Visit note: logging contractor, steep ground, mixed conifers.

They want one head for their log loader that works as a grapple and as a processor. It picks up, sorts and loads logs, and it also feeds a stem, strips its limbs, measures it and cuts it to length. Today they use two machines. We expect to sell about 40 a year. It is a working tool in the middle of the market: price matters, but a lost day costs them more.

**Stems**
- Feed from 80 mm upward, limbing in both directions.
- Butt cuts to 600 mm. Tops to 380 mm must come off without letting go of the stem or turning it.
- Heaviest stem 2,000 kg, 7 m long.
- Open at least 1,200 mm at the tips, for bunches.
- Sustained pull 40 kN, feed speed 3 m/s.
- A limb that stops the feed puts up to 57 kN on the limbing edges, either way.

**Loader**
- The link has a 50 mm bore and needs 180 mm between the head's lugs.
- Oil: 350 bar and 380 L/min, plus a separate 30 L/min pair for turning.
- Electrics: 24 V, 6 A and CAN.
- The head must turn without end.
- Mass limit 3,200 kg. Open, no more than 2,400 mm high, 2,600 mm wide and 2,100 mm long.

**Site**
- Mud, frost, sawdust, and being dropped on logs.
- If oil or power fails, the stem must stay held.
- Protection against a broken saw chain to ISO 11837.
- Chains, filter and hoses must be reachable at the roadside with hand tools.

Our works cuts, bends, welds, machines and paints. Around us we have foundries, forges, heat treaters, gear cutters, platers, moulders, electronics assemblers and the usual hydraulics dealers.

---

**What the stem does to the head**

I start with three load cases. The first is lifting: 2,000 kg is 19.6 kN, and if one arm takes all of it at the tip, 1.04 m from its pivot, it needs 20 kN m. The second is a limb that stops the feed, 57 kN along the stem on either limbing edge. The third is not in the brief but will happen: one arm is stopped by a stump while the other still closes.

For the pull, two driven side wheels come to mind first. A 934 cm³ radial piston motor gives a rated 4,200 N m, and on a 248 mm radius that is 16.9 kN. Two wheels give 34 kN, short of 40, with the stem still dragging on a skid above them. So I add a driven centre roller: 1,400 N m on 130 mm is 10.8 kN, and the total is 44.6 kN. All three take 1.69 L of oil per metre of stem (2 × 0.934/1.558 + 0.4/0.817), so 380 L/min feeds 3.8 m/s before leakage.

Each wheel is pressed on with 15 kN m at about 0.44 m, or 34 kN, so it must pull half of what presses it. Rubber on wet bark won't promise that. The wheels are cast steel with bars that bite, and every second bar runs on as a finger.

**One pivot line for blades and wheels**

Separate limbing arms beside the grapple arms would each need a hub of some 95 mm. The head is about 1,870 mm long over its knives, so two more hubs make 2,060 mm before any running clearance, and they bring two more cylinders. I put the blades on the grapple tines instead. The left arm carries an outer pair 960 mm apart, the right arm an inner pair 690 mm apart, so they pass each other.

If the wheels were fixed to these arms, they would lose the stem at about 225 mm, where the arms reach the end of their 80°. So each wheel sits on a swing arm that turns a further 15.4° on the arm's own pivot line. Then the treads and the roller still grip 76 mm.

Each arm has a 100 mm cylinder, and its valve section is relieved at 210 bar, for the sake of the pins and the cross tube: 7,854 mm² at 210 bar is 165 kN. Its lever arm is 146 mm when open and 149 mm when closed, which gives 24 kN m at both ends of travel, a fifth more than the lifting case. In between it rises to 32 kN m. The cylinder pushes at one end of its arm, so a 140 × 25 mm cross tube takes the torque to the far tine, at 32 kN m / 447 cm³ = 72 MPa.

A timing link keeps the arms together. With one arm stopped near closed, the link acts 89 mm from the right pivot and carries 24.5/0.089 = 275 kN. It is 40 mm thick, of wear steel. It bows over the stem, so bending and push add up to about 300 MPa at its middle. Its 65 mm pins are in double shear at 41 MPa.

The arms turn on four 75 mm pins of hardened 42CrMo4, in bronze bushes, each pin held by a bulkhead and an end plate. In the stopped-arm case about 234 kN reaches the right arm's saw-end pin, 68 mm inboard of the bulkhead. The bulkhead then sees some 348 kN on 25 × 75 mm, or 186 MPa. S355 would bear that, but the bulkheads are of quenched and tempered plate, because a drop on logs can load the pins harder than the oil does.

**Turning without end under 380 L/min**

A hose loop can't turn endlessly, so pressure, return and drain pass a swivel on the axis. With 25 mm passages the oil would run at 12.9 m/s; with 32 mm it runs at 7.9. That calls for a 120 mm stem, and a stem that thick calls for a bearing with an open middle: a bought slewing ring, 510 mm across, with internal teeth. A 315 cm³ orbital motor drives it 5 to 1. On 30 L/min it turns at 19 rpm, and at 112 bar it gives 2,240 N m after a fifth is lost. A 2,000 kg stem 7 m long, held at its middle, has 8,200 kg m², so a quarter turn takes about 5 s. A slip ring on top of the swivel carries 24 V and CAN.

**A saw at each end**

With one saw, the stem would have to be fed right through or turned round for its top. I fit two. The butt saw's pivot is 365 mm off centre, and the far side of a 660 mm stem lies 906 mm from it; the chain reaches 956 mm. The top saw reaches 674 mm, where a 430 mm stem needs 666. Each bar swings on a pair of thin ball bearings round its motor's nose, with a 20 mm steel chain catcher round the sprocket.

The top knife floats on a spring in greased channels, so that it follows the stem. The reverse knife is fixed to the saw door. Behind it a 100 × 100 × 10 mm beam takes the 57 kN through two knees: 28.5 kN × 232 mm is 6.6 kN m, or 72 MPa. If it all lands on one end of the knife, 230 mm below the beam's axis, 10.7 kN m of bending and 13.1 kN m of twist come to about 185 MPa, against 355 for S355.

**Plate, castings and the way in**

At 40 a year, press tools and dies don't pay. The frame and arms are laser or plasma cut plate, mostly S355, with wear steel for tines and blades. Bent sheets close the frame. The pivot bores are finished after welding, because welds pull plates out of line, and the ring's seats are milled after welding for the same reason. Wheels, roller and top knife are sand cast and then machined, so they have draft and parting planes. Motors, cylinders, ring, valve, bars and chains are bought.

The 12-section valve and its filter stand under the rear hood. Two hoses run from each section; those for the feed motors pass between the swing hub and the cross tube, close to the pivot, where they move least.

Assembly starts with the welded frame. The roller goes in from below, then its motor and journal from the sides, then the measuring wheel. The left cylinder and arm follow, the timing link, and the right cylinder and arm. After them come saws, valve and control module, then ring, swivel and rotator housing, and last the doors and covers. For service the knife door, saw door and roof hatch are hinged, and the hood and side covers unbolt.

**Against the brief**

- Stems from 80 mm: met for feeding, at 76 mm; missed for close limbing below 160 mm, where the blades stop closing. That miss stays open: the contractor must say whether stubs on thinner tops will do. If not, the blades need arms of their own, with two more cylinders and a head of over 2,060 mm; whether that stays within 2,100 mm and 3,200 kg must be checked first.
- Limbing both ways: met from 160 mm up, with a knife at each end.
- Butt 600 mm and top 380 mm: met, 660 and 430.
- Opening 1,200 mm: met, 1,325.
- 2,000 kg: met by the arms, 24 kN m against 20; ring and pivots under a stem gripped near one end are to be tested.
- Pull 40 kN: met by rated torque, 44.6; the bite on wet bark is to be tested.
- Speed 3 m/s: met by flow, 3.8; to be timed.
- 57 kN on the edges: the beam holds, at 185 MPa against 355; knives, guides and doors are to be tested. The same push on a tine's blade bends the tine sideways; that bending, and the welds to the cross and stub tubes, must be worked out before the arms are cut.
- Link: met, 180 mm between lugs and 50 mm pins.
- Oil: met by filter and valve, both rated for at least 350 bar and 380 L/min, and by the rotator on its own 30 L/min; the swivel is to be pressure-tested.
- Electrics: met; valve, pump and sensors take 4.95 A of 6.
- Endless turning: met.
- Size: met, about 2,180 mm high with the tips at their lowest, 2,350 wide, 1,870 long.
- Mass 3,200 kg: my budget is 2,712 kg, but the pieces add up to nearer 2,900. The 300 kg left must also cover hoses, oil and weld metal, so the limit isn't shown yet: these have to be added up before release, and the first head weighed.
- Stem held without oil or power: check valves on the arm and swing cylinders, and spools that spring shut; to be tested. Below 160 mm only the wheels grip the stem, and spools leak, so the swing cylinders need check valves as much as the arms do. Their sections press the wheels on at 225 bar: 70 kN × 222 mm is 15.6 kN m. At 250 bar a relief valve on each cylinder spills to its rod side, so that the wheel gives way to a thicker stem.
- ISO 11837: to be tested.
- Mud, frost, sawdust and drops on logs: to be tested.
- Roadside access: met by layout; to be tried with gloves on.
- Price: not costed.

The weakest places worked out so far show in the stopped-arm case, and they set the arm pressure. At the loader's full 350 bar the right arm's saw-end pin would bend with 390 kN × 68 mm, about 645 MPa, against a yield of some 650. The left one would take more, about 630 kN, but over a hub on each side of the bulkhead. And if only the left arm's knife-end tine were stopped, the torque of both cylinders would pass through its cross tube: about 103 kN m at mid-travel, or 230 MPa, which is above the yield of S355 in shear. An arm that gives way can drop its stem, so both arm sections are relieved at 210 bar. That leaves 387 MPa in the right pin and 138 MPa in the tube, at the cost of a softer grip on bunches, and still needs a strain-gauge test before the first delivery. The welded arms and frame also need a line-boring set-up, which has to be arranged.

**Thin tops, before any plate is cut**

The model that follows has no separate arms for the blades, so it doesn't limb closely below 160 mm. No plate for arms or frame should be cut before the contractor has answered about thin tops.

design.py (build123d, millimetres) builds the pieces and their assembly, and ends with product, the parts list, where each made piece names the folder of its shop programs. Its other words: bodies: what moves as one, the first standing still; joins: how the copies of a body hold; joints: a tree, each at 0 in the pose drawn; stops: copies that meet at the end of a range; loops: pins that close a linkage; couples: gears, screws, belts and cables; springs: their two ends; cables: drawn only; order: each copy with the way it comes from, and how far; show: about six seconds of the product at work; stands: false if it is held, hung or bolted down; mounted: what a wall, door or bench holds; part_of: the larger machine; yearly: how many are made in a year; spec: the ratings, loads, sizes and flows of such a product; drives: what moves each axis; tools: tool points with their payload. Part 1 of 5:

FILE: design.py
"""Grapple processor head for a log loader: rotator, two grapple arms with swinging feed wheels, centre roller
measuring wheel, floating top knife, butt saw and top saw. x runs across the log, y along it (knife end at -y)."""
import math
from collections import namedtuple

from build123d import *


def sin(degrees): return math.sin(math.radians(degrees))
def cos(degrees): return math.cos(math.radians(degrees))
def tan(degrees): return math.tan(math.radians(degrees))
def ring(radius, count, first=0, centre=(0, 0)): return [(centre[0] + radius * cos(first + 360 * k / count), centre[1] + radius * sin(first + 360 * k / count)) for k in range(count)]
def around(centre, radius): return (*centre, radius, "around")  # an outline's node that wraps a circle
def flip(node): return (-node[0], *node[1:])
def both_sides(*right): return [*right, *(flip(n) for n in reversed(right) if n[0])]


# A tapped hole, or a drilled one if it has no pitch. Unless it is blind it runs through "length".
Bore = namedtuple("Bore", "at along d length pitch blind")
PITCH = {3: 0.5, 4: 0.7, 5: 0.8, 6: 1, 8: 1.25, 10: 1.5, 12: 1.75, 16: 2, 18: 1.5}
CLEAR = {3: 3.4, 4: 4.5, 5: 5.5, 6: 6.6, 8: 9, 10: 11, 12: 13.5, 16: 17.5}
def tapped(d, points, thick): return [Bore((*p, thick), (0, 0, -1), d, thick, PITCH[d], False) for p in points]
def drilled(d, points, thick): return [Bore((*p, thick), (0, 0, -1), d, thick, 0, False) for p in points]
def blind(d, at, along, depth): return Bore(at, along, d, depth, PITCH[d], True)
def bore_between(start, end, d): return Bore(start, tuple((Vector(end) - Vector(start)).normalized()), d, math.dist(start, end), 0, True)
def offsets(centre, points): return [(centre[0] + x, centre[1] + y) for x, y in points]


def lock_hole(centre, boss, pin, angle, thick):
    """M12 hole from a lug's rim into its bore, for the set screw that locks a pin."""
    return Bore((centre[0] + boss * cos(angle), centre[1] + boss * sin(angle), thick / 2), (-cos(angle), -sin(angle), 0), 12, boss - pin / 2 + 3, PITCH[12], False)


def nipple_hole(*lug): return lock_hole(*lug)._replace(d=10, pitch=1)  # M10 x 1, for a grease nipple


# ---------------------------------------------------------------- main sizes
LINK_PIN_Z = 2057
MID = -25  # y of the arms' middle plane; the stations below are measured from it, both ways
END_PLATE, OUTER_TINE, BULKHEAD = (525, 555), (460, 500), (390, 415)
INNER_TINE, CHEEK, RIB, SWING_SIDE = (325, 365), (325, 355), (235, 260), (135, 155)
TWIN_RIB, LINK = (165, 190), (190.5, 230.5)  # at the saw end the timing link lies between two ribs
OUTER_HUB, INNER_HUB = (422, 517), (287, 382)
FRONT, REAR = MID - END_PLATE[1], MID + END_PLATE[1]
PIVOT = (510, 1020)  # x, z of the right arm's pivot; the left side mirrors it
ARM_RANGE, SWING_RANGE = 80, 15.4  # the blades close on 160 mm; with both at their ends the wheels interlace, grip 76 mm and stay clear of the centre roller
MAIN_PIN, SWING_PIN, RAM_PIN, LINK_PIN, WHEEL_PIN, SMALL_PIN, HANGER_PIN, STUD = 75, 50, 50, 65, 35, 30, 50, 16
PLAY = 0.1  # a pilot is this much under its bore
RUN = 0.16  # a pin is this much under its bush, which closes by half of that as it is pressed in
def press(seat): return 0.09 if seat > 50 else 0.06  # a bush is this much over its H7 seat
WELD_GAP = 0.2  # a tube or hub is this much under the cut hole that it is welded into
FIXTURE = 6.6  # holes by which a large plate is screwed down to have its seats milled

# ---------------------------------------------------------------- frame
TOP_Z, TOP_T, TOP_HALF, TOP_Y = 1571, 25, 332, (-330, MID + BULKHEAD[1])
LEAN, SIDE_T, SIDE_TOP, SIDE_LOW, OPENING_Z = 25, 12, 1566, 1200, 1310
ROOF_SLOPE, ROOF_T, NOSE = 35, 8, -670
END_T, BULKHEAD_T, EAR = 30, 25, 85
BELLY_Z, BELLY_T, BELLY_FLAT, BELLY_HALF, BELLY_SLOPE = 915, 12, 145, 215, 20
KEEL, KEEL_T, KEEL_TOP = 110, 20, 1055
SKIRT_Z, ARCH_Z = 822, 925
SHELF_Z, SHELF_T, BOX_END, BOX_LEFT, BOX_SPLIT, BOX_LOW, SKIN = 1282, 10, 730, -645, -440, 895, 8
HOOD_TOP, HOOD_T, HOOD_FRONT = 1586, 4, 365
EYE, EYE_Y, EYE_T = (433, 1480), (-340, 300), 20
def flank(z, out=0): return TOP_HALF + (TOP_Z - z) * tan(LEAN) + out / cos(LEAN)  # half the frame's inner width at that height
def roof_z(y): return TOP_Z - 10 + (y - TOP_Y[0]) * tan(ROOF_SLOPE)  # the roof's underside
def down_side(z): return (z - SIDE_TOP) / cos(LEAN)  # a height as it lies on the side plate
def down_roof(y): return (y - TOP_Y[0]) / cos(ROOF_SLOPE)
TOP_FIXTURE = ring(240, 4, 45)
FLAG_T, FLAG_R, RAM_FLAG_R, FLAG_BOLT, FLAG_HOLE = 12, 42, 33, 70, 50
FLAG_BOLTS = [(s * PIVOT[0], PIVOT[1] - FLAG_BOLT) for s in (1, -1)]
PLATE_FIXTURE = both_sides((465, 900), (500, 1125))
HOSE_WINDOW = both_sides((405, 1300, 25), (318, 1490, 25))
NOSE_WINDOW, NOSE_WINDOW_SIZE, DOOR_HOSE_HOLE = (150, 1375), (300, 120), (0, 1250)
ACCESS, ACCESS_SIZE, ACCESS_T = (0, down_side(1440)), (260, 150), 5
ACCESS_BOLTS = [(ACCESS[0] + s * 170, ACCESS[1]) for s in (1, -1)]
HATCH, HATCH_SIZE, HATCH_T, HATCH_HINGE_X = (0, -215), (660, 270), 4, 230
HATCH_BOLT = (0, HATCH[1] + HATCH_SIZE[1] / 2 - 18)
HOOD_BOLTS = [(MID + 470, down_side(z)) for z in (1350, 1510)]
HOOD_END_BOLTS, HOOD_LUG_T, HOOD_GAP = both_sides((265, 1310)), 12, (100, 12)  # the gap under the hood's end: half its width, and its height
SKID_BOLTS = (28, 82)

# ---------------------------------------------------------------- grapple arms (x, z of the right side, open)
TINE_T, CHEEK_T, RIB_T, BLADE_T, BLADE_LAND, BLADE_BEVEL = 40, CHEEK[1] - CHEEK[0], 25, 12, 1, 30
TINE_TIP = [(655, 0, 22), (724, 0, 25)]
OUTER_EDGE, INNER_EDGE = [(642, 838), (560, 684, 96), (804, 497, 312)], [(642, 838), (495, 672, 96), (808, 500, 270)]  # the blades lie on these
def between(a, b, share): return tuple(u + (v - u) * share for u, v in zip(a[:2], b))
def blade_path(edge): return [*edge, between(edge[2], TINE_TIP[0], 0.84)]
DOUBLER_T, BLADE_OVER, BLADE_TIP, BLADE_TAPER, BLADE_RAMP = 20, 22, 44, 190, 55
ACCESS_HOLE_D, HUB_D, HUB_L, HUB_EAR = 72, 120, INNER_HUB[1] - INNER_HUB[0], 88
SHIM_D, SHIM_T = 95, 3  # shims, chosen at assembly, take up what the weldments stray along the pins
INNER_HUB_BORE, OUTER_HUB_BORE = 85, 95  # the inner bush goes in through the outer hub
LEVER, LEVER_R = (PIVOT[0] - 115, PIVOT[1] + 155), 52  # the ram's rod pin
CRANK = (PIVOT[0] + 21, PIVOT[1] - 190)  # the timing link's pin on the right arm; both arms reach both ends together
RAM_BASE, BOSS_D = (-165, 1215), 90
GUSSET_X, GUSSET_NECK, GUSSET_Z, GUSSET_T = (-165, 45), -35, 58, 20  # from the ram's base pin; a pair of gussets and webs takes its 165 kN to bulkhead and end plate
RAM_Y = (RIB[1] + INNER_TINE[0]) / 2
CROSS_TUBE, CROSS_TUBE_D, STUB_TUBE, STUB_TUBE_D, TUBE_WALL = (620, 1135), 140, (725, 1072), 140, 25
GUARD_TOP, GUARD_SLOPE, GUARD_T, GUARD_FOLD, GUARD_DROP = (780, 1340), 55, 10, 276, 22
def on_guard(down, depth=0): return (GUARD_TOP[0] + down * cos(GUARD_SLOPE) - depth * sin(GUARD_SLOPE), GUARD_TOP[1] - down * sin(GUARD_SLOPE) - depth * cos(GUARD_SLOPE))
GUARD_PATH = [(INNER_TINE[0], -110), (INNER_TINE[0], 0, 20), (-GUARD_FOLD, 0, 20), (-INNER_TINE[0], -(INNER_TINE[0] - GUARD_FOLD) * tan(63))]
WHEEL_RAM_BASE, WHEEL_RAM_LUG, WHEEL_RAM_Y = (762, 1252), 45, (SWING_SIDE[1] + RIB[0]) / 2
LUG_HEEL, LUG_ARCH = (575, 1210, 15), (710, 1210, 40)  # that cylinder's inner lug stands on the cross tube between these corners
LINK_T, LINK_BORE, LINK_EYE, LINK_BOW = LINK[1] - LINK[0], 75, 62, (15, 120)  # it bows up over the stem: its lower and upper edge
COLLAR_L = 28  # a collar beyond the last plate holds each timing pin's set screw
LINK_LENGTH = math.dist(CRANK, flip(LEVER))

# ---------------------------------------------------------------- swing arms and feed wheels (along and across the wheel's axis, from the pivot)
WHEEL_SLOPE, WHEEL_OFFSET = 38, 22
def on_swing(along, across): return (PIVOT[0] + along * cos(WHEEL_SLOPE) + across * sin(WHEEL_SLOPE), PIVOT[1] - along * sin(WHEEL_SLOPE) + across * cos(WHEEL_SLOPE))
SWING_HUB_D, SWING_HUB_BORE, SWING_HUB_Y, SWING_SIDE_T = 90, 60, {-1: RIB[0] - 5, 1: TWIN_RIB[0] - 5}, 20
SWING_HUB_L, SWING_WEB, SWING_WEB_T = sum(SWING_HUB_Y.values()), 140, 12  # a web joins the sides from the hub to the motor's back
WHEEL_RAM_ROD = (304, 18)
MOTOR_PLATE_AT, MOTOR_PLATE_T, MOTOR_PLATE_R = 347, 25, 175
FEED_MOTOR_D, FEED_MOTOR_BACK, FEED_FLANGE_T = 230, 225, 20
FEED_MOTOR_BOLTS = ring(150, 6, 30)
WHEEL_AT, WHEEL_R, DRUM_R, DRUM_WALL, WHEEL_W, FINGER, BARS = 378, 248, 214, 14, 120, 140, 20
WHEEL_SEAT, WHEEL_WEB, WHEEL_PAD_R, WHEEL_PILOT, FIN_R = 80, 28, 118, 110, (182, 190)
WHEEL_BOLTS, FINGER_TIP = ring(95, 10), WHEEL_R - 8
BAND_R, BAND_BEND, BAND_T, BAND_W = SWING_SIDE[0], 115, 8, 150  # two bands close the sides to a box round the motor

# ---------------------------------------------------------------- centre roller and measuring wheel (y, z)
ROLLER, ROLLER_R, ROLLER_DRUM, ROLLER_WALL, ROLLER_W, ROLLER_BARS, ROLLER_WEB = (MID, 1025), 130, 100, 14, 150, 14, 24
ROLLER_GROOVES, ROLLER_GROOVE_W, ROLLER_GROOVE_R, ROLLER_PILOT, ROLLER_BEVEL = (-45, -15, 15, 45), 10, 112, 50, 14
ROLLER_BOLTS, ROLLER_MOTOR_D, ROLLER_MOTOR_BOLTS = ring(42, 8), 120, ring(80, 4, 45)
Bearing = namedtuple("Bearing", "bore outer wide race")
ROLLER_BEARING, ROLLER_BEARING_X, ROLLER_WINDOW = Bearing(50, 90, 28, 70), 98, 280  # it carries the roller's left end; the roller drops out through the belly
MEASURE, MEASURE_PIVOT, MEASURE_HORN, MEASURE_BASE, MEASURE_RANGE = (-425, 912), (-215, 1010), (-225, 1195), (120, 1195), 32  # it lifts level with the belly
DISC_R, DISC_ROOT, DISC_TEETH, DISC_T, DISC_GAP, DISC_PILOT = 125, 103, 24, 8, 20, 60
DISC_BOLTS = ring(48, 6)
MEASURE_ARM_X, MEASURE_ARM_T, MEASURE_EYE, MEASURE_BOSS, MEASURE_BUSH_D = 28, 40, 52, 36, 36
WHEEL_BEARING, SEAL_BORE, SEAL_D, SEAL_W, BEARING_SHOULDER = Bearing(30, 72, 30.2, 51), 40, 52, 7, 8  # 3306, behind a lip seal
ENCODER_SCREWS = ring(44, 2, 90)
LINK_NOTCH_Z, DISC_SLOT = 948, 26

# ---------------------------------------------------------------- saws (drawn as the top saw: pivot at the origin, bar toward -x, z off the end plate)
TOP_SAW, BUTT_SAW = (290, 1025), (-365, 1010)
TOP_BAR, BUTT_BAR = (630, 36, 6), (905, 43, 10)  # pivot to nose wheel, the radius of both sprockets, and the thickness; they cut 430 and 660 mm
TOP_SAW_RANGE, BUTT_SAW_RANGE = 82, 88
SAW_LEVER, SAW_ANCHOR, SAW_SENSOR = (78, 87), (-380, 135), (-200, 25)
SAW_MOTOR_D, SAW_MOTOR_BACK, SAW_FLANGE_T, SAW_FLANGE_SUNK = 100, 133, 12, 6.5
SAW_MOTOR_BOLTS, BAR_BOLTS = ring(65, 4, 45), [(-105, 0), (-155, 0)]
SAW_BEARING, HOLDER_LIP = Bearing(90, 115, 13, 102), (107, 4)  # a pair of 61818 carries each holder
HOLDER_Z, HOLDER_T, HOLDER_R, HOLDER_END, HOLDER_HALF, STUD_SUNK = SAW_FLANGE_T + 1, 30, 82, -216, 50, 9
HOLDER_TOP = HOLDER_Z + HOLDER_T
RETAINER_T, CATCHER_T, CATCHER_R, CATCHER_TAIL = 3, 20, 62, -40
*CATCHER_SCREWS, RETAINER_SCREW = ring(71, 4, -90)  # the last lies under the bar
PAD_T, PAD_X, PAD_HALF, CLAMP_T, CHAIN_H = 12, (HOLDER_END, -84), 30, 10, 8
BAR_Z = HOLDER_TOP + PAD_T
TENSIONER, TENSIONER_D, TENSIONER_PEG, TENSIONER_Z, BAR_TRAVEL, OIL_HOLE = (-186, 0), 20, 10, 21, 12, (-130, 19)
def at_saw(pivot, points): return [(pivot[0] + math.copysign(1, pivot[0]) * x, pivot[1] + y) for x, y in points]

# ---------------------------------------------------------------- knife door, top knife, saw door
DOOR_HALF, DOOR_TOP, DOOR_R, DOOR_LIP = 425, 1295, 30, 365
HINGE_X, HINGE_Z, HINGE_OUT, DOOR_LUG_T, LUG_T, LUG_R = 450, (970, 1195), 45, 30, 12, 18
HINGE_PLAY = (0.25, 2.75)  # under and over a door's lug: it rides on the fork's lower lug, and the room above takes up what plate and welds stray
FORK = (-DOOR_LUG_T / 2 - HINGE_PLAY[0] - LUG_T, DOOR_LUG_T / 2 + HINGE_PLAY[1])  # the undersides of a fork's two lugs, from the hinge's middle
KNIFE_DOOR_OPEN, SAW_DOOR_OPEN, HATCH_OPEN, LATCH_OPEN, LATCH_TURNS = 133.7, 198.9, 189.4, (104.2, 124), 4  # each swings until it meets something
POST_X, POST_T, POST_FRONT, POST_Z, POST_FOOT, WEDGE_X, WEDGE_Y, WEDGE_RISE = 250, 25, -814, (897, 1200), 838, 408, -762, 51
KEEPER_W, KEEPER_DEEP, KEEPER_BOLT_Y, KEEPER_BOLT_Z = 40, 60, -798, (920, 1045, 1170)
KEEPER_NIPPLE, GREASE_WAY_Z = (240, -774), 1122  # a nipple on each keeper, sunk in the cap, greases its channel
KNIFE_BACK, KNIFE_T, KNIFE_HALF, KNIFE_TOP, KNIFE_RISE = -765, 24, 229, 1133, 65
RAIL_X, RAIL_FOOT, RAIL_T, RAIL_PLAY, RAIL_STOCK = 206, 822, 18, 0.5, 2.5  # the knife's milled edges run in the keepers' channels
KNIFE_APEX, KNIFE_FOOT, KNIFE_ARCH_R, KNIFE_NOSE, KNIFE_SWEEP, KNIFE_BEVEL = 942, (205, 777), 180, 200, 30, 10  # at rest its edge is level with the centre roller's crest
KNIFE_BOLTS = [(0, 1096), (-25, 1058), (25, 1058)]
BLOCK_HALF, BLOCK_Z, BLOCK_SHELF, BLOCK_NECK, BLOCK_DEEP, BACK_T = 45, (1025, 1115), 1074, 25, 90, 12
SPRING_D, SPRING_WIRE, SPRING_Y, SPRING_SEAT, SPRING_FREE, CAP_T = 54, 6, -707, 40, 200, 12
SPRING_L = POST_Z[1] - BLOCK_SHELF + SPRING_SEAT
CAP_BOLTS = [(s * (POST_X + POST_T / 2), -715) for s in (1, -1)]
REVERSE_PATH, REVERSE_W = [(-255, 830), (0, 950, 330), (255, 830)], 168  # its crown is level with the belly
REVERSE_BOLTS = [(0, 990), *((s * x, z) for x, z in ((124, 958), (245, 900)) for s in (1, -1))]
BOX_HINGE_X, BOX_HINGE_Z, BOX_BOLT_Z, DOOR_BOLT = BOX_SPLIT - 22, (925, 1190), (950, 1080, 1210), (400, 1215)
DOOR_POST = (35, 8, BOX_END - SKIN - REAR)  # tube round the door's bolt, and behind its lower hinge
BEAM, BEAM_WALL, BEAM_Z, DOOR_RIB_T, BUTTRESS_T, KNEE_X, KNEE_T = 100, 10, 1010, 15, 40, 185, 30  # the saw door's frame carries the reverse knife
BEAM_X = (BOX_SPLIT + 8 + DOOR_RIB_T, DOOR_BOLT[0] + DOOR_POST[0] / 2)
BOX_PATH = [(BOX_LEFT - SKIN, MID + END_PLATE[0]), (BOX_LEFT - SKIN, BOX_END, 20), (BOX_SPLIT, BOX_END)][::-1]
HOOD_PATH = [(-flank(SHELF_Z, SIDE_T), SHELF_Z), (-flank(HOOD_TOP, SIDE_T), HOOD_TOP, 20), (flank(HOOD_TOP, SIDE_T), HOOD_TOP, 20), (flank(SHELF_Z, SIDE_T), SHELF_Z)]
BELLY_PATH = [(-BELLY_HALF, BELLY_Z - (BELLY_HALF - BELLY_FLAT) * tan(BELLY_SLOPE)), (-BELLY_FLAT, BELLY_Z, 40), (BELLY_FLAT, BELLY_Z, 40), (BELLY_HALF, BELLY_Z - (BELLY_HALF - BELLY_FLAT) * tan(BELLY_SLOPE))]
BAND_PATH = [(DOOR_LIP, SKIRT_Z), (DOOR_HALF, SKIRT_Z, DOOR_R - SKIN), (DOOR_HALF, DOOR_TOP, DOOR_R - SKIN), (0, DOOR_TOP)]

# ---------------------------------------------------------------- rotator
RING_D, RACE_D, BASE_Z, BASE_T = 510, 436, 1648, 25
MODULE, RING_TEETH, PINION_TEETH, SHIFT, BACKLASH = 5, 70, 14, 0.2, 0.4  # the pinion lifts out with its motor
SEAT_DEEP = 3  # both rings lie in seats that are milled after welding, and centre on their rims
RING_Z, RING_TOP, RING_PILOT = TOP_Z - SEAT_DEEP, BASE_Z + SEAT_DEEP, RACE_D - 2
RING_H, RING_LIFT, PINION_Z, PINION_W, PINION_BORE, KEY_W, KEY_H, KEY_L, KEY_SEAT = 72, 9, 1592, 52, 32, 10, 8, 45, 5  # key to DIN 6885
PINION_X = MODULE * (RING_TEETH - PINION_TEETH) / 2
OUTER_BOLTS, INNER_BOLTS = [p for k, p in enumerate(ring(237, 24)) if k % 6 not in (2, 4)], ring(200, 12, 15)  # none stands where the lugs and ribs end
DECK = BASE_Z + BASE_T
HANGER, HANGER_T, HANGER_HALF, HANGER_SHOULDER, HANGER_TOP, REAR_HANGER_TOP = 90, 30, 200, 1915, 2125, 2100
COVER_BOLT_X, COVER_BOLT_Z, COVER_LOW, COVER_T = HANGER + HANGER_T / 2, (1735, 1870), 1700, 6
TIE_BAR, TIE_BAR_D = (-120, 1950), 20
CORNER_TUBE, CORNER_TUBE_Z = (42.4, 4, 160), 1712
COVER_PATH = [(0, COVER_LOW), (0, HANGER_SHOULDER + 5, 10), (55, HANGER_SHOULDER + 5)]
SPOUT_FOOT, SPOUT_TIP, SPOUT_T = (222, DECK), (365, 1845), 12
SAE_A_PILOT, SAE_A_BOLTS = 82.55, [(0, 53.2), (0, -53.2)]  # SAE J744 size A two-bolt motor face

# ---------------------------------------------------------------- swivel
STEM_D, STEM_Z, STEM_FOOT, STEM_FLANGE, STEM_BOLTS = 120, (TOP_Z - TOP_T - 1, 1883), 156, (198, 16), ring(88, 6, 30)  # its foot stands proud of the top plate
BARREL_SIDE, BARREL_FACE, BARREL_BORE, BARREL_TOP = 170, 88, STEM_D + 0.3, STEM_Z[1] + 2  # the barrel floats on two guide bands
GALLERIES, GALLERY_W, GALLERY_D, RELIEF_D = (1708, 1765, 1845), (16, 44, 44), 132, (116, 108, 108)  # drain, pressure, return
RELIEF_RAMP = 30  # the cross holes open in ramped grooves, so that no seal meets their edges
SEALS, SEAL_GROOVE, BANDS, BAND_GROOVE = (1694, 1729, 1794, 1873), (131, 4.2), (1683, 1809), (125, 9.7)  # grooves to ISO 7425-2 and ISO 10766
PASSAGES, PASSAGE_D, PASSAGE_LEAN, DRAIN_D = [(0, 47), (-40, 0), (40, 0)], 32, 2, 14  # 380 L/min flow at 8 m/s
CABLE_BORE, CABLE_EXIT, CABLE_EXIT_D, CABLE_KNEE = 14, (0, -36), 22, 1750
SAE_BOLTS, SAE_R, SAE_T = [(a * 15.9, b * 33.35) for a, b in ((1, -1), (1, 1), (-1, 1), (-1, -1))], 39, 25  # flange port ISO 6162-2 DN 32, 420 bar
STAY_X, STAY_T, STAY_SCREWS = -BARREL_SIDE / 2 - 2.5, 20, [(y, DECK + 35) for y in (-60, 60)]  # two shoulder screws in a lug keep the barrel from turning
SLIP_RING_D, SLIP_RING_SCREWS = 162, ring(74, 4, 45)

# ---------------------------------------------------------------- under the rear hood
VALVE_Y, VALVE_DEEP, VALVE_H, SECTIONS, SECTION_W, VALVE_END, BUFFER_H = 575, 125, 165, 12, 40, 48, 30
VALVE_HALF = SECTIONS * SECTION_W / 2 + VALVE_END
VALVE_FEET = [(s * (VALVE_HALF + 20), VALVE_Y + y) for s in (1, -1) for y in (25, 100)]
PORT_Z = (1360, 1420)
FILTER_Z, FILTER_HEAD = 1400, (84, 64)
FILTER_BOLTS = [(VALVE_Y + y, FILTER_Z + z) for y in (12, 52) for z in (-30, 30)]  # it is flanged to the valve's inlet plate
TANK, TANK_BOLTS, TANK_NECK = (-560, 655), [(-58, 0), (58, 0)], 50
CASE, CASE_SIZE, CASE_WALL, CASE_FLOOR, LID_T = (384, 632), (96, 130, 50), 8, 5, 3
CASE_BOLTS, CASE_FOOT = [(0, 76), (0, -76)], (176, 8)
LID_SCREWS = [(a * 41, b * 58) for a in (1, -1) for b in (1, -1)]
BOARD_SIZE, BOARD_Z, BOARD_T = (72, 96), 11, 1.6
BOARD_SCREWS = [(a * 31, b * 43) for a in (1, -1) for b in (1, -1)]
SOCKETS = [(-20, 36), (20, 36), (-20, -36), (-20, 0), (20, 0), (20, -36)]  # supply, valve, encoder, butt saw, top saw, oil pump
HEADERS = [(-13, 38, 12.7), (17, 38, 12.7), (-20, -41, 8.7), (-6.5, -41, 8.7), (6.5, -41, 8.7), (20, -41, 8.7)]  # their plugs on the board

# Double-acting cylinders: bore, rod, tube, closed length, stroke, pin, eye diameter, eye width, port height. Their strokes end the travel.
Ram = namedtuple("Ram", "bore rod tube closed stroke pin eye wide port")
ARM_RAM = Ram(100, 56, 120, 560, 250, RAM_PIN, 100, 63, 22)
WHEEL_RAM = Ram(63, 35, 76, 404, 65, WHEEL_PIN, 60, 78, 14)
SAW_RAM = Ram(32, 20, 40, 300, 161, STUD, 30, 20, 10)
MEASURE_RAM = Ram(32, 20, 40, 245, 100, STUD, 30, 37, 10)


# ================================================================ drawing aids
def path_edges(nodes, closed=True):
    """Lines and arcs through nodes: (x, y) is a corner, (x, y, r) a rounded corner, around(centre, r) a circle kept on the left."""
    wrap = [n[2] if len(n) == 4 else 0 for n in nodes]
    runs = []
    for k in range(len(nodes) - (not closed)):
        j = (k + 1) % len(nodes)
        a, b = Vector(*nodes[k][:2]), Vector(*nodes[j][:2])
        heading = math.atan2((b - a).Y, (b - a).X) - math.asin((wrap[j] - wrap[k]) / (b - a).length)
        right = Vector(math.sin(heading), -math.cos(heading))
        runs.append([a + right * wrap[k], b + right * wrap[j], Vector(math.cos(heading), math.sin(heading))])
    turns = [k for k in range(len(runs)) if len(nodes[k]) > 2 and (closed or k)]
    for k in turns:
        if not wrap[k]:
            cut = nodes[k][2] * tan(runs[k - 1][2].get_angle(runs[k][2]) / 2)
            runs[k - 1][1] -= runs[k - 1][2] * cut
            runs[k][0] += runs[k][2] * cut
    edges = []
    for k, (a, b, way) in enumerate(runs):
        if k in turns:
            edges.append(Edge.make_tangent_arc(runs[k - 1][1], runs[k - 1][2], a))
        if (b - a).length > 1e-6:
            edges.append(Edge.make_line(a, b))
    return edges


def beside(path, distance):
    """The path moved to its left, with its bends about the same centres."""
    ways = [(Vector(*b[:2]) - Vector(*a[:2])).normalized() for a, b in zip(path, path[1:])]
    out = []
    for k, node in enumerate(path):
        a, b = ways[max(k - 1, 0)], ways[min(k, len(ways) - 1)]
        p = Vector(*node[:2]) + Vector(-a.Y - b.Y, a.X + b.X) * (distance / (1 + a.dot(b)))
        out.append((p.X, p.Y, *(r - math.copysign(1, a.cross(b).Z) * distance for r in node[2:])))
    return out


def face_path(path, thick):
    """A sheet's path gives inside radii, and the metal lies on its left: this is the path with that face's own radii."""
    left = [(b[0] - a[0]) * (c[1] - b[1]) > (b[1] - a[1]) * (c[0] - b[0]) for a, b, c in zip(path, path[1:], path[2:])]
    return [path[0], *((*n[:2], n[2] + thick * turn) for n, turn in zip(path[1:-1], left)), path[-1]]


class Outline(BaseSketchObject):
    """A closed outline of lines and arcs; wrapped circles need it counter-clockwise."""

    def __init__(self, *nodes, mode=Mode.ADD):
        face = Face(Wire(path_edges(nodes)))
        super().__init__(face if face.normal_at().Z > 0 else -face, mode=mode)


class BentSection(Outline):
    """The section of a bent sheet."""

    def __init__(self, path, thick):
        face = face_path(path, thick)
        super().__init__(*face, *reversed(beside(face, thick)))


def cut_circles(d, *centres):
    with Locations(*centres):
        Circle(d / 2, mode=Mode.SUBTRACT)


def drill(holes):
    """Cuts drilled and tapped holes; a blind one ends in its tap drill, three pitches deeper, and the drill's point."""
    tools = []
    for h in holes:
        plane = Plane(h.at, z_dir=h.along)
        tools.append(Solid.make_cylinder(h.d / 2, h.length + 3 * (not h.blind), plane.offset(-3 * (not h.blind))))
        if h.blind:
            core, deep = tap_drill(h) / 2, h.length + 3 * h.pitch
            tools += [Solid.make_cylinder(core, deep, plane), Solid.make_cone(core, 0, core / tan(59), plane.offset(deep))]
    for tool in tools:
        add(tool, mode=Mode.SUBTRACT)


def tap_drill(hole): return {8: 6.8, 12: 10.2}.get(hole.d, hole.d - hole.pitch) if hole.pitch else hole.d


# A turned piece: steps of (diameter, length) outside and inside, both from z = start; the ends are chamfered.
Turned = namedtuple("Turned", "outside inside start chamfer", defaults=((), 0, 1))


def contour(steps, start, chamfer):
    """Radius and z along a row of steps; a negative chamfer opens a bore's mouths."""
    points, z = [], start
    for d, length in steps:
        points += [(d / 2, z), (d / 2, z + length)]
        z += length
    (r0, z0), (r1, z1) = points[0], points[-1]
    return [(r0 - chamfer, z0), (r0, z0 + abs(chamfer)), *points[1:-1], (r1, z1 - abs(chamfer)), (r1 - chamfer, z1)]


def turned(shape, holes=()):
    outer = contour(shape.outside, shape.start, shape.chamfer)
    inner = contour(shape.inside, shape.start, -shape.chamfer) if shape.inside else [(0, outer[0][1]), (0, outer[-1][1])]
    with BuildPart() as piece:
        with BuildSketch(Plane.XZ):
            Outline(*outer, *reversed(inner))
        revolve(axis=Axis.Z)
        drill(holes)
    return piece.part


def pilot_bore(d, z0, z1):
    with BuildSketch(Plane.XZ) as section:
        Outline(*contour([(d, z1 - z0)], z0, -1), (0, z1), (0, z0))
    revolve(section.sketch.faces(), axis=Axis.Z, mode=Mode.SUBTRACT)


def disc(d, z0, z1, mode=Mode.ADD):
    with Locations((0, 0, (z0 + z1) / 2)):
        Cylinder(d / 2, abs(z1 - z0), mode=mode)


def block(x, y, z, mode=Mode.ADD):
    with Locations((sum(x) / 2, sum(y) / 2, sum(z) / 2)):
        Box(abs(x[1] - x[0]), abs(y[1] - y[0]), abs(z[1] - z[0]), mode=mode)


def plate(nodes, thick, holes=(), cut=()):
    """A flat plate: its outline, round cut-outs as (diameter, centres...), and drilled or tapped holes."""
    with BuildPart() as piece:
        with BuildSketch():
            Outline(*nodes)
            for d, *centres in cut:
                cut_circles(d, *centres)
        extrude(amount=thick)
        drill(holes)
    return piece.part


def rectangle(x, y, r=None): return [(a, b, r)[:3 if r else 2] for a, b in ((x[0], y[0]), (x[1], y[0]), (x[1], y[1]), (x[0], y[1]))]


def tube(d, wall, length):
    with BuildPart() as piece:
        with BuildSketch():
            Circle(d / 2)
            if wall:
                Circle(d / 2 - wall, mode=Mode.SUBTRACT)
        extrude(amount=length)
    return piece.part


def facet(*corners):
    """A flat plate through corners in space, counter-clockwise from outside: its plane and its outline there."""
    a, b, c = (Vector(p) for p in corners[:3])
    plane = Plane(a, b - a, (b - a).cross(c - a))
    return plane, [tuple(plane.to_local_coords(Vector(p)))[:2] for p in corners]


# ================================================================ frame
def end_plate_holes(saw): return drilled(FIXTURE, PLATE_FIXTURE, END_T) + tapped(16, FLAG_BOLTS, END_T) + tapped(10, at_saw(saw, SAW_MOTOR_BOLTS), END_T) + [h._replace(pitch=1) for h in tapped(18, at_saw(saw, [SAW_SENSOR]), END_T)]  # M18 x 1, IEC 60947-5-2


PIVOTS = [PIVOT, flip(PIVOT)]
FRONT_PLATE_HOLES = end_plate_holes(TOP_SAW)
REAR_PLATE_HOLES = end_plate_holes(BUTT_SAW) + tapped(16, [DOOR_BOLT], END_T) + [blind(12, (BOX_LEFT, z, END_T / 2), (1, 0, 0), 26) for z in BOX_BOLT_Z]


def make_front_plate():
    top = roof_z(FRONT)
    with BuildPart() as piece:
        with BuildSketch():
            Outline(*both_sides((0, 1130), (DISC_SLOT, 1130, 15), (DISC_SLOT, ARCH_Z), (100, ARCH_Z, 120), (300, SKIRT_Z, 150), (430, SKIRT_Z, 60), around(PIVOT, EAR), (flank(SIDE_LOW), SIDE_LOW), (flank(top), top))[1:])
            cut_circles(MAIN_PIN, *PIVOTS)
            cut_circles(SAW_MOTOR_D + 4, TOP_SAW)
            cut_circles(90, DOOR_HOSE_HOLE)
        extrude(amount=END_T)
        drill(FRONT_PLATE_HOLES)
    return piece.part


def make_rear_plate():
    lap = SIDE_T - 3  # the side plates' ends keep room for the weld
    with BuildPart() as piece:
        with BuildSketch():
            Outline((0, ARCH_Z + 25, 220), (320, SKIRT_Z, 150), (430, SKIRT_Z, 60), around(PIVOT, EAR), (flank(SIDE_LOW, lap), SIDE_LOW), (flank(SIDE_TOP, lap), SIDE_TOP),
                    (-flank(SIDE_TOP, lap), SIDE_TOP), (-flank(SHELF_Z, lap), SHELF_Z), (BOX_LEFT, SHELF_Z), (BOX_LEFT, BOX_LOW), (-430, SKIRT_Z, 60), (-320, SKIRT_Z, 150))
            Outline(*HOSE_WINDOW, mode=Mode.SUBTRACT)
            cut_circles(MAIN_PIN, *PIVOTS)
            cut_circles(SAW_MOTOR_D + 4, BUTT_SAW)
            cut_circles(90, (0, 1215))  # hoses to the saw's cylinder
        extrude(amount=END_T)
        drill(REAR_PLATE_HOLES)
    return piece.part


BULKHEAD_HOLES = drilled(FIXTURE, PLATE_FIXTURE, BULKHEAD_T)
def bulkhead_side(top): return [(BELLY_FLAT, BELLY_Z), (320, 828, 150), (490, 828, 80), (562, 895, 40), around(PIVOT, EAR - 5), (flank(SIDE_LOW), SIDE_LOW), (flank(top), top)]


def make_front_bulkhead():  # the measuring wheel and its arm rise into its wide arch
    with BuildPart() as piece:
        with BuildSketch():
            Outline(*both_sides((0, 1183, 200), (KEEL - 5, 1150, 60), (KEEL - 5, BELLY_Z), *bulkhead_side(roof_z(MID - BULKHEAD[1]))))
            with Locations(NOSE_WINDOW):
                RectangleRounded(*NOSE_WINDOW_SIZE, 30, mode=Mode.SUBTRACT)
            cut_circles(MAIN_PIN, *PIVOTS)
        extrude(amount=BULKHEAD_T)
        drill(BULKHEAD_HOLES)
    return piece.part


def make_rear_bulkhead():
    with BuildPart() as piece:
        with BuildSketch():
            Outline(*both_sides(*bulkhead_side(TOP_Z - TOP_T)))
            Outline(*HOSE_WINDOW, mode=Mode.SUBTRACT)
            cut_circles(MAIN_PIN, *PIVOTS)
        extrude(amount=BULKHEAD_T)
        drill(BULKHEAD_HOLES)
    return piece.part


TOP_PLATE_HOLES = tapped(16, INNER_BOLTS, TOP_T) + tapped(10, STEM_BOLTS, TOP_T) + drilled(FIXTURE, TOP_FIXTURE, TOP_T)


def make_top_plate():
    half = flank(SIDE_TOP)
    with BuildPart() as piece:
        add(plate(rectangle((-half, half), TOP_Y), TOP_T, TOP_PLATE_HOLES, [(STEM_FOOT, (0, 0))]))
        disc(RING_PILOT + PLAY, TOP_T - SEAT_DEEP, TOP_T, Mode.SUBTRACT)
    return piece.part


SIDE_PLATE_HOLES = tapped(10, ACCESS_BOLTS, SIDE_T) + tapped(12, HOOD_BOLTS, SIDE_T)


def make_side_plate():
    back, low, opening = MID + END_PLATE[0], down_side(SIDE_LOW), down_side(OPENING_Z)
    with BuildPart() as piece:
        with BuildSketch():
            Outline((FRONT, low), (MID - BULKHEAD[0], low), (MID - BULKHEAD[0], opening, 50), (MID + BULKHEAD[0], opening, 50), (MID + BULKHEAD[0], low), (back, low), (back, 0), (TOP_Y[0], 0),
                    (TOP_Y[0], down_side(roof_z(TOP_Y[0]))), (NOSE, down_side(roof_z(NOSE))), (NOSE, down_side(DOOR_TOP + 10)), (FRONT, down_side(DOOR_TOP), 40))
            with Locations(ACCESS):
                SlotOverall(ACCESS_SIZE[0] - 30, ACCESS_SIZE[1] - 30, mode=Mode.SUBTRACT)
        extrude(amount=SIDE_T)
        drill(SIDE_PLATE_HOLES)
    return piece.part


def make_access_cover():
    a, b = ACCESS_SIZE[0] / 2, ACCESS_SIZE[1] / 2
    with BuildPart() as piece:
        with BuildSketch():
            Outline(around((ACCESS_BOLTS[0][0], 0), 24), (a - 30, b, 50), (30 - a, b, 50), around((ACCESS_BOLTS[1][0], 0), 24), (30 - a, -b, 50), (a - 30, -b, 50))
            cut_circles(CLEAR[10], *((x, 0) for x, _ in ACCESS_BOLTS))
        extrude(amount=ACCESS_T)
    return piece.part


ROOF_HOLES = tapped(8, [HATCH_BOLT], ROOF_T)


def make_roof():
    with BuildPart() as piece:
        with BuildSketch():
            Outline(*both_sides((flank(roof_z(NOSE)), down_roof(NOSE)), (flank(roof_z(TOP_Y[0])), 0)))
            with Locations(HATCH):
                RectangleRounded(HATCH_SIZE[0] - 60, HATCH_SIZE[1] - 70, 40, mode=Mode.SUBTRACT)
        extrude(amount=ROOF_T)
        drill(ROOF_HOLES)
    return piece.part


def make_hatch():
    with BuildPart() as piece:
        with BuildSketch():
            with Locations(HATCH):
                RectangleRounded(*HATCH_SIZE, 50)
            cut_circles(CLEAR[8], HATCH_BOLT)
        extrude(amount=HATCH_T)
    return piece.part


def make_lifting_eye():
    return plate([(flank(1405, SIDE_T), 1405), around(EYE, 45), (flank(1535, SIDE_T), 1535)], EYE_T, cut=[(46, EYE)])


KEEL_LOCK = lock_hole(MEASURE_PIVOT, KEEL_TOP - MEASURE_PIVOT[1], SMALL_PIN, 90, KEEL_T)
KEEL_FIXTURE = [(ROLLER[0] + y, ROLLER[1] + z) for y, z in ((-110, -60), (-105, 20), (110, -60), (105, 60))]
KEEL_HOLES = tapped(16, [(ROLLER[0] + y, ROLLER[1] + z) for y, z in ROLLER_MOTOR_BOLTS], KEEL_T) + tapped(12, [MEASURE_BASE], KEEL_T) + [KEEL_LOCK] + drilled(FIXTURE, KEEL_FIXTURE, KEEL_T)


def make_keel_wall():
    y0, y1, foot, notch = MID - BULKHEAD[0], MID + BULKHEAD[0], BELLY_Z + BELLY_T, (MID + LINK[0] - 14, MID + LINK[1] + 10)
    nodes = [(y0, foot), (y1, foot), (y1, KEEL_TOP), (notch[1], KEEL_TOP), (notch[1], LINK_NOTCH_Z, 15), (notch[0], LINK_NOTCH_Z, 15), (notch[0], KEEL_TOP),
             around(MEASURE_BASE, 24), (50, 1128, 30), (-100, 1128, 40), (-155, KEEL_TOP, 40), (y0, KEEL_TOP)]
    return plate(nodes, KEEL_T, KEEL_HOLES, [(ROLLER_MOTOR_D, ROLLER), (SMALL_PIN, MEASURE_PIVOT)])


def make_belly():
    wings, narrow = (MID - 240, MID + 190), KEEL + KEEL_T + 5
    with BuildPart() as piece:
        with BuildSketch():
            BentSection(BELLY_PATH, BELLY_T)
        extrude(amount=BULKHEAD[0], both=True)
        for s in (1, -1):  # the tines and the timing link pass beside the keel
            block((s * narrow, s * 300), (800, 1000), (MID - wings[0], 400), Mode.SUBTRACT)
            block((s * narrow, s * 300), (800, 1000), (MID - wings[1], -400), Mode.SUBTRACT)
        with BuildSketch(Plane.XZ.offset(-800)):
            RectangleRounded(2 * KEEL - 10, ROLLER_WINDOW, 15)
            with Locations((0, BULKHEAD[0])):
                RectangleRounded(2 * KEEL - 10, 360, 15)  # the measuring wheel's window
        extrude(amount=-200, mode=Mode.SUBTRACT)
    return piece.part


TIE_HOLES = [blind(12, (y, 0, KEEL_T / 2), (0, 1, 0), 22) for y in SKID_BOLTS]
def make_keel_tie(): return plate(rectangle((0, END_PLATE[0] - BULKHEAD[1]), (0, KEEL_TOP - BELLY_Z - BELLY_T)), KEEL_T, TIE_HOLES)
SKID_Y, SKID_X = (2, END_PLATE[0] - BULKHEAD[1] - 2), KEEL + KEEL_T / 2
def make_skid_plate(): return plate(rectangle((-BELLY_FLAT, BELLY_FLAT), SKID_Y, 10), BELLY_T, cut=[(CLEAR[12], *((s * SKID_X, y) for s in (1, -1) for y in SKID_BOLTS))])
def make_skid_strip(): return plate(rectangle((-18, 18), SKID_Y, 10), BELLY_T, cut=[(CLEAR[12], *((0, y) for y in SKID_BOLTS))])  # one on each side of the measuring wheel


RAM_BOSS = Turned([(BOSS_D, BULKHEAD[0] - INNER_TINE[0])], [(RAM_PIN, BULKHEAD[0] - INNER_TINE[0])])
RAM_LUG_HOLES = tapped(16, offsets(RAM_BASE, [(-FLAG_BOLT, 0)]), RIB_T)
def make_ram_boss(): return turned(RAM_BOSS)
def make_ram_gusset(): return plate([(GUSSET_X[0], RIB[1]), (GUSSET_NECK, RIB[1]), (GUSSET_X[1], BULKHEAD[0]), (GUSSET_X[0], BULKHEAD[0])], GUSSET_T)
def make_ram_web(): return plate(rectangle(GUSSET_X, (BULKHEAD[1], END_PLATE[0])), GUSSET_T)


def make_ram_lug():
    (x, z), half = RAM_BASE, GUSSET_Z + GUSSET_T + 4
    return plate([(x + GUSSET_X[0], z - half), (x + GUSSET_NECK, z - half), around(RAM_BASE, LEVER_R), (x + GUSSET_NECK, z + half), (x + GUSSET_X[0], z + half)], RIB_T, RAM_LUG_HOLES, [(RAM_PIN, RAM_BASE)])


SHELF_HOLES = tapped(10, VALVE_FEET, SHELF_T) + tapped(8, offsets(CASE, CASE_BOLTS), SHELF_T)
SHELF_CABLE_HOLE = (-440, 690)


def make_shelf():
    right = flank(SHELF_Z, SIDE_T) + 8
    nodes = [(BOX_LEFT - SKIN, REAR), (right, REAR), (right, BOX_END, 10), (BOX_LEFT - SKIN, BOX_END, 28)]
    return plate(nodes, SHELF_T, SHELF_HOLES, [(TANK_NECK + 2, TANK), (CLEAR[10], *offsets(TANK, TANK_BOLTS)), (40, SHELF_CABLE_HOLE)])


def make_hood():
    with BuildPart() as piece:
        with BuildSketch():
            BentSection(HOOD_PATH, HOOD_T)
        extrude(amount=BOX_END - HOOD_FRONT)
        for s in (1, -1):
            drill([Bore((s * flank(z := SIDE_TOP + v * cos(LEAN) + SIDE_T * sin(LEAN), SIDE_T), z, BOX_END - y), (s * cos(LEAN), sin(LEAN), 0), CLEAR[12], HOOD_T, 0, False) for y, v in HOOD_BOLTS])
    return piece.part


def make_hood_end():
    half, high = HOOD_GAP
    with BuildPart() as piece:
        with BuildSketch():
            Outline(*HOOD_PATH)
            with Locations((0, SHELF_Z + high - (r := (half ** 2 + high ** 2) / 2 / high))):
                Circle(r, mode=Mode.SUBTRACT)
            cut_circles(CLEAR[10], *HOOD_END_BOLTS)
        extrude(amount=HOOD_T)
    return piece.part


HOOD_LUG_H = HOOD_END_BOLTS[0][1] - SHELF_Z
HOOD_LUG_HOLES = tapped(10, [(0, HOOD_LUG_H)], HOOD_LUG_T)
def make_hood_lug(): return plate([(-20, 0), (20, 0), around((0, HOOD_LUG_H), 14)], HOOD_LUG_T, HOOD_LUG_HOLES)


def make_hinge_lug(): return plate([(-LUG_R, 0), (LUG_R, 0), around((0, HINGE_OUT), LUG_R)], LUG_T, cut=[(16.5, (0, HINGE_OUT))])


SAW_STUD = Turned([(36, HOLDER_TOP)])
SAW_STUD_HOLES = [blind(12, (0, 0, HOLDER_TOP), (0, 0, -1), STUD_SUNK + 22)]


def make_saw_stud():
    with BuildPart() as piece:
        add(turned(SAW_STUD, SAW_STUD_HOLES))
        disc(STUD, HOLDER_TOP - STUD_SUNK, HOLDER_TOP, Mode.SUBTRACT)  # the screw's shoulder is let in
    return piece.part


# ================================================================ pins and bushes
def locked_pin(d, length, groove):
    """A pin with a groove for its set screw, that far from its outer end."""
    return Turned([(d - RUN, groove - 7), (d - RUN - 5, 14), (d - RUN, length - groove - 7)])


def timing_pin(collar):
    """Thick through the link and both ribs; its groove lies in the collar at that station, beyond all that loads it."""
    tail = locked_pin(RAM_PIN, collar + COLLAR_L - RIB[1] + 0.5, COLLAR_L / 2)
    return Turned([(LINK_PIN - RUN, RIB[1] - TWIN_RIB[0] - 0.5), *reversed(tail.outside)])


def flanged_bush(bore, seat, length, flange, thick): return Turned([(flange, thick), (seat + press(seat), length)], [(bore, thick + length)], -thick, 0.5)


def grease_hole(outside, inside, z): return Bore((outside / 2, 0, z), (-1, 0, 0), 10, (outside - inside) / 2 + 2, 1, False)  # M10 x 1


PIN_PROUD, THRUST, GREASE_AT = 20, 4.5, 18
ARM_PIN = Turned([(MAIN_PIN - RUN, END_PLATE[1] - INNER_HUB[0] + 4), (FLAG_HOLE - PLAY, FLAG_T + PIN_PROUD)], start=INNER_HUB[0] - END_PLATE[1] - 4)
HANGER_STUB = Turned([(HANGER_PIN - PLAY, 75 + FLAG_T + PIN_PROUD)], start=-75)
SWING_AXLE = locked_pin(SWING_PIN, 2 * RIB[1], RIB_T / 2)
RAM_AXLE = Turned([(RAM_PIN - PLAY, INNER_TINE[1] - RIB[0] + FLAG_T + PIN_PROUD)], start=RIB[0] - INNER_TINE[1])
TIMING_AXLE, CRANK_AXLE, PULLER = timing_pin(CHEEK[1]), timing_pin(RIB[1]), [blind(16, (0, 0, 0), (0, 0, 1), 24)]
COLLAR, COLLAR_HOLES = Turned([(BOSS_D, COLLAR_L)], [(RAM_PIN, COLLAR_L)]), [lock_hole((0, 0), BOSS_D / 2, RAM_PIN, 0, COLLAR_L)]
WHEEL_RAM_AXLE = locked_pin(WHEEL_PIN, RIB[1] - SWING_SIDE[0], RIB_T / 2)
MEASURE_AXLE = locked_pin(SMALL_PIN, 2 * (KEEL + KEEL_T), KEEL_T / 2)
INNER_BUSH, OUTER_BUSH = flanged_bush(MAIN_PIN, INNER_HUB_BORE, HUB_L, OUTER_HUB_BORE - 1, THRUST), flanged_bush(MAIN_PIN, OUTER_HUB_BORE, HUB_L, 110, THRUST)
INNER_BUSH_HOLES, OUTER_BUSH_HOLES = ([Bore((d / 2, 0, HUB_L - GREASE_AT), (-1, 0, 0), 6, (d - MAIN_PIN) / 2 + 2, 0, False)] for d in (INNER_HUB_BORE, OUTER_HUB_BORE))
SWING_BUSH = flanged_bush(SWING_PIN, SWING_HUB_BORE, 45, 80, THRUST)
MEASURE_BUSH = flanged_bush(SMALL_PIN, MEASURE_BUSH_D, 19, 48, 3)
LINK_BUSH, LINK_BUSH_HOLES = flanged_bush(LINK_PIN, LINK_BORE, LINK_T, 88, 4), [Bore((LINK_BORE / 2, 0, LINK_T / 2), (-1, 0, 0), 6, (LINK_BORE - LINK_PIN) / 2 + 2, 0, False)]
def make_arm_pin(): return turned(ARM_PIN)
def make_hanger_pin(): return turned(HANGER_STUB)
def make_swing_pin(): return turned(SWING_AXLE)
def make_ram_pin(): return turned(RAM_AXLE)
def make_timing_pin(): return turned(TIMING_AXLE, PULLER)
def make_crank_pin(): return turned(CRANK_AXLE, PULLER)
def make_pin_collar(): return turned(COLLAR, COLLAR_HOLES)
def make_wheel_ram_pin(): return turned(WHEEL_RAM_AXLE)
def make_measuring_pin(): return turned(MEASURE_AXLE)

def make_inner_bush(): return turned(INNER_BUSH, INNER_BUSH_HOLES)
def make_outer_bush(): return turned(OUTER_BUSH, OUTER_BUSH_HOLES)
def make_swing_bush(): return turned(SWING_BUSH)
def make_measuring_bush(): return turned(MEASURE_BUSH)
def make_link_bush(): return turned(LINK_BUSH, LINK_BUSH_HOLES)
def flag(boss): return plate([around((0, 0), boss), around((0, -FLAG_BOLT), 22)], FLAG_T, cut=[(FLAG_HOLE + 0.3, (0, 0)), (CLEAR[16], (0, -FLAG_BOLT))])
def make_pin_flag(): return flag(FLAG_R)
def make_ram_flag(): return flag(RAM_FLAG_R)  # it passes the keel wall as its pin is drawn


# ================================================================ grapple arms
THROAT = [around(PIVOT, HUB_EAR), (615, 915, 40)]
HUB_CUT = (HUB_D + WELD_GAP, PIVOT)
TUBE_CUT = (CROSS_TUBE_D + WELD_GAP, CROSS_TUBE)


def make_outer_tine():
    return plate([*THROAT, *OUTER_EDGE, *TINE_TIP, (1005, 485, 330), (897, 1045, 260), (690, 1205, 150)], TINE_T, cut=[HUB_CUT, (ACCESS_HOLE_D, on_swing(*WHEEL_RAM_ROD))])


def make_inner_tine():
    nodes = [*THROAT, *INNER_EDGE, *TINE_TIP, (982, 490, 330), (870, 975, 150), (928, 1160, 90), (815, 1240, 110), (690, 1218, 150), around(LEVER, LEVER_R)]
    return plate(nodes, TINE_T, cut=[HUB_CUT, (RAM_PIN, LEVER)])


def make_cheek():  # its lower corner stands back from the guard's fold, which can then follow the arm's twist
    nodes = [around(PIVOT, HUB_EAR), (760, 975, 150), (*on_guard(265, 100), 25), (*on_guard(45, 70), 30), (640, 1225, 100), around(LEVER, LEVER_R)]
    return plate(nodes, CHEEK_T, cut=[HUB_CUT, (RAM_PIN, LEVER)])


def doubler(edge, start, back): return plate([between(edge[1], edge[2], start), *blade_path(edge)[2:], (712, 90, 10), (back, 440, 300), (back - 55, 680, 90)], DOUBLER_T)
def make_outer_doubler(): return doubler(OUTER_EDGE, 0.28, 915)
def make_inner_doubler(): return doubler(INNER_EDGE, 0.35, 900)


def rolled_blade(edge, hand):
    """Wear strip rolled to the tine's edge and bevelled where it stands over it; z = 0 is the tine's middle."""
    z0, z1 = -hand * (TINE_T / 2 + DOUBLER_T), hand * (TINE_T / 2 + BLADE_OVER)
    path = Wire(path_edges(blade_path(edge), closed=False))
    start, way = path.position_at(0), path.tangent_at(0)
    bevel = (BLADE_T - BLADE_LAND) / tan(BLADE_BEVEL)
    end, heading = path.position_at(1), path.tangent_at(1)
    with BuildPart() as piece:
        with BuildSketch(Plane(start, (way.Y, -way.X, 0), -way)):  # x toward the log
            Outline((0, z0), (BLADE_T, z0), (BLADE_T, z1), (BLADE_T - BLADE_LAND, z1), (0, z1 - hand * bevel))
        sweep(path=path)
        with BuildSketch(Plane(end, heading, (heading.Y, -heading.X, 0))):  # it narrows toward the tip
            for s, z in ((-hand, z0), (hand, z1)):
                Outline((0, s * BLADE_TIP / 2), (-BLADE_TAPER, z), (-BLADE_TAPER, z + s), (1, z + s), (1, s * BLADE_TIP / 2))
        extrude(amount=BLADE_T + 1, both=True, mode=Mode.SUBTRACT)
    return piece.part


def blade_end(edge):
    """The plane of a blade's back at its tip: x toward its root, z toward the log."""
    tip, way = Vector(*blade_path(edge)[-1]), (Vector(*edge[-1][:2]) - Vector(*blade_path(edge)[-1])).normalized()
    return Plane(tip, way, (-way.Y, way.X, 0))


def blade(edge, hand):
    """Its tip is ground to a ramp, up which a thin stem slides."""
    with BuildPart() as piece:
        add(rolled_blade(edge, hand))
        end = blade_end(edge)
        with BuildSketch(Plane(end.origin, end.x_dir, -end.y_dir)):
            Outline((0, BLADE_LAND), (BLADE_RAMP, BLADE_T), (BLADE_RAMP, BLADE_T + 1), (-1, BLADE_T + 1), (-1, BLADE_LAND))
        extrude(amount=2 * TINE_T, both=True, mode=Mode.SUBTRACT)
    return piece.part


def make_outer_front_blade(): return blade(OUTER_EDGE, -1)
def make_outer_rear_blade(): return blade(OUTER_EDGE, 1)
def make_inner_front_blade(): return blade(INNER_EDGE, 1)
def make_inner_rear_blade(): return blade(INNER_EDGE, -1)


INNER_SLEEVE, OUTER_SLEEVE = (Turned([(HUB_D, HUB_L)], [(d, HUB_L)]) for d in (INNER_HUB_BORE, OUTER_HUB_BORE))
INNER_HUB_HOLES, OUTER_HUB_HOLES = ([grease_hole(HUB_D, d, GREASE_AT)] for d in (INNER_HUB_BORE, OUTER_HUB_BORE))
def make_inner_hub(): return turned(INNER_SLEEVE, INNER_HUB_HOLES)
def make_outer_hub(): return turned(OUTER_SLEEVE, OUTER_HUB_HOLES)
def make_cross_tube(): return tube(CROSS_TUBE_D, TUBE_WALL, 2 * INNER_TINE[0])
def make_stub_tube(): return tube(STUB_TUBE_D, TUBE_WALL, OUTER_TINE[0] - CHEEK[1])


RIB_HUB = 62
SWING_LOCK = lock_hole(PIVOT, RIB_HUB, SWING_PIN, 215, RIB_T)
WHEEL_RAM_LOCK = lock_hole(WHEEL_RAM_BASE, WHEEL_RAM_LUG, WHEEL_PIN, 120, RIB_T)
KNIFE_RIB_HOLES, LINK_EAR = [WHEEL_RAM_LOCK, SWING_LOCK, *tapped(16, offsets(LEVER, [(FLAG_BOLT, 0)]), RIB_T)], 60
RIB_FIXTURE = [(610, 1035), (760, 1080), (760, 1200)]
RIB_HOLES = drilled(FIXTURE, RIB_FIXTURE, RIB_T)
RIB_BACK = [(720, 1010, 150), on_guard(280, GUARD_T)]


def make_knife_end_rib():
    nodes = [around(PIVOT, RIB_HUB), *RIB_BACK, on_guard(45, GUARD_T), around(WHEEL_RAM_BASE, WHEEL_RAM_LUG), (660, 1228, 60), around(LEVER, LEVER_R)]
    return plate(nodes, RIB_T, KNIFE_RIB_HOLES, [TUBE_CUT, (SWING_PIN, PIVOT), (RAM_PIN, LEVER), (WHEEL_PIN, WHEEL_RAM_BASE)])


def make_left_saw_end_rib():
    nodes = [around(PIVOT, RIB_HUB), *RIB_BACK, on_guard(85, GUARD_T), (660, 1228, 150), around(LEVER, LINK_EAR)]
    return plate(nodes, RIB_T, RIB_HOLES, [TUBE_CUT, (SWING_PIN, PIVOT), (LINK_PIN, LEVER)])


def make_right_saw_end_rib():
    nodes = [around(PIVOT, RIB_HUB), around(CRANK, LINK_EAR), (700, 965, 150), RIB_BACK[1], on_guard(85, GUARD_T), around(CROSS_TUBE, CROSS_TUBE_D / 2 + 23)]
    return plate(nodes, RIB_T, RIB_HOLES, [TUBE_CUT, (SWING_PIN, PIVOT), (LINK_PIN, CRANK)])


def make_wheel_ram_lug():  # it bridges from the cross tube over the cylinder's hoses to the guard
    nodes = [on_guard(150, GUARD_T), on_guard(45, GUARD_T), around(WHEEL_RAM_BASE, WHEEL_RAM_LUG), LUG_HEEL, CROSS_TUBE, LUG_ARCH]
    return plate(nodes, SWING_SIDE_T, cut=[(CROSS_TUBE_D, CROSS_TUBE), (WHEEL_PIN, WHEEL_RAM_BASE)])


def guard(hand):
    """The arm's back plate, folded in to the tines at both ends; x along the log, z down its slope."""
    face = [(340, 70), (120, 70, 200), (-30, 60, 150), (-115, GUARD_DROP, 60), (-340, GUARD_DROP), (-340, 310), (-250, 310), (-150, 345, 100), (30, 345, 150), (200, 310, 200), (340, 310)]
    tip, fold = Vector(*GUARD_PATH[3]), Vector(*GUARD_PATH[2][:2])
    with BuildPart() as piece:
        with BuildSketch():
            BentSection(GUARD_PATH, GUARD_T)
        extrude(amount=hand * 400)
        with BuildSketch(Plane.XZ):
            Outline(*((x, hand * z, *r) for x, z, *r in face))
        extrude(amount=200, both=True, mode=Mode.INTERSECT)
        with BuildSketch(Plane(tip, fold - tip, (fold - tip).cross(Vector(0, 0, hand)))):
            with Locations((42, 150)), GridLocations(1, 34, 1, 3):
                SlotOverall(52, 14)
            Outline((0, 0), (85, 0), (85, GUARD_DROP), (0, 2 * GUARD_DROP))
        extrude(amount=GUARD_T + 1, both=True, mode=Mode.SUBTRACT)
    return piece.part


def make_right_guard(): return guard(1)
def make_left_guard(): return guard(-1)


LINK_FIXTURE = [(x, 25) for x in (85, 160, LINK_LENGTH - 160, LINK_LENGTH - 85)]
LINK_NIPPLES = [nipple_hole((x, 0), LINK_EYE, LINK_BORE, angle, LINK_T) for x, angle in ((0, 180), (LINK_LENGTH, 0))]
LINK_HOLES = drilled(FIXTURE, LINK_FIXTURE, LINK_T) + LINK_NIPPLES


def make_timing_link():
    ends = (0, 0), (LINK_LENGTH, 0)
    nodes = [around(ends[0], LINK_EYE), (130, -20, 150), (LINK_LENGTH / 2, LINK_BOW[0], 2000), (LINK_LENGTH - 130, -20, 150), around(ends[1], LINK_EYE), (LINK_LENGTH / 2, LINK_BOW[1], 2000)]
    return plate(nodes, LINK_T, LINK_HOLES, [(LINK_BORE, *ends)])


# ================================================================ swing arms and feed wheels
BUSH_SEAT = 50
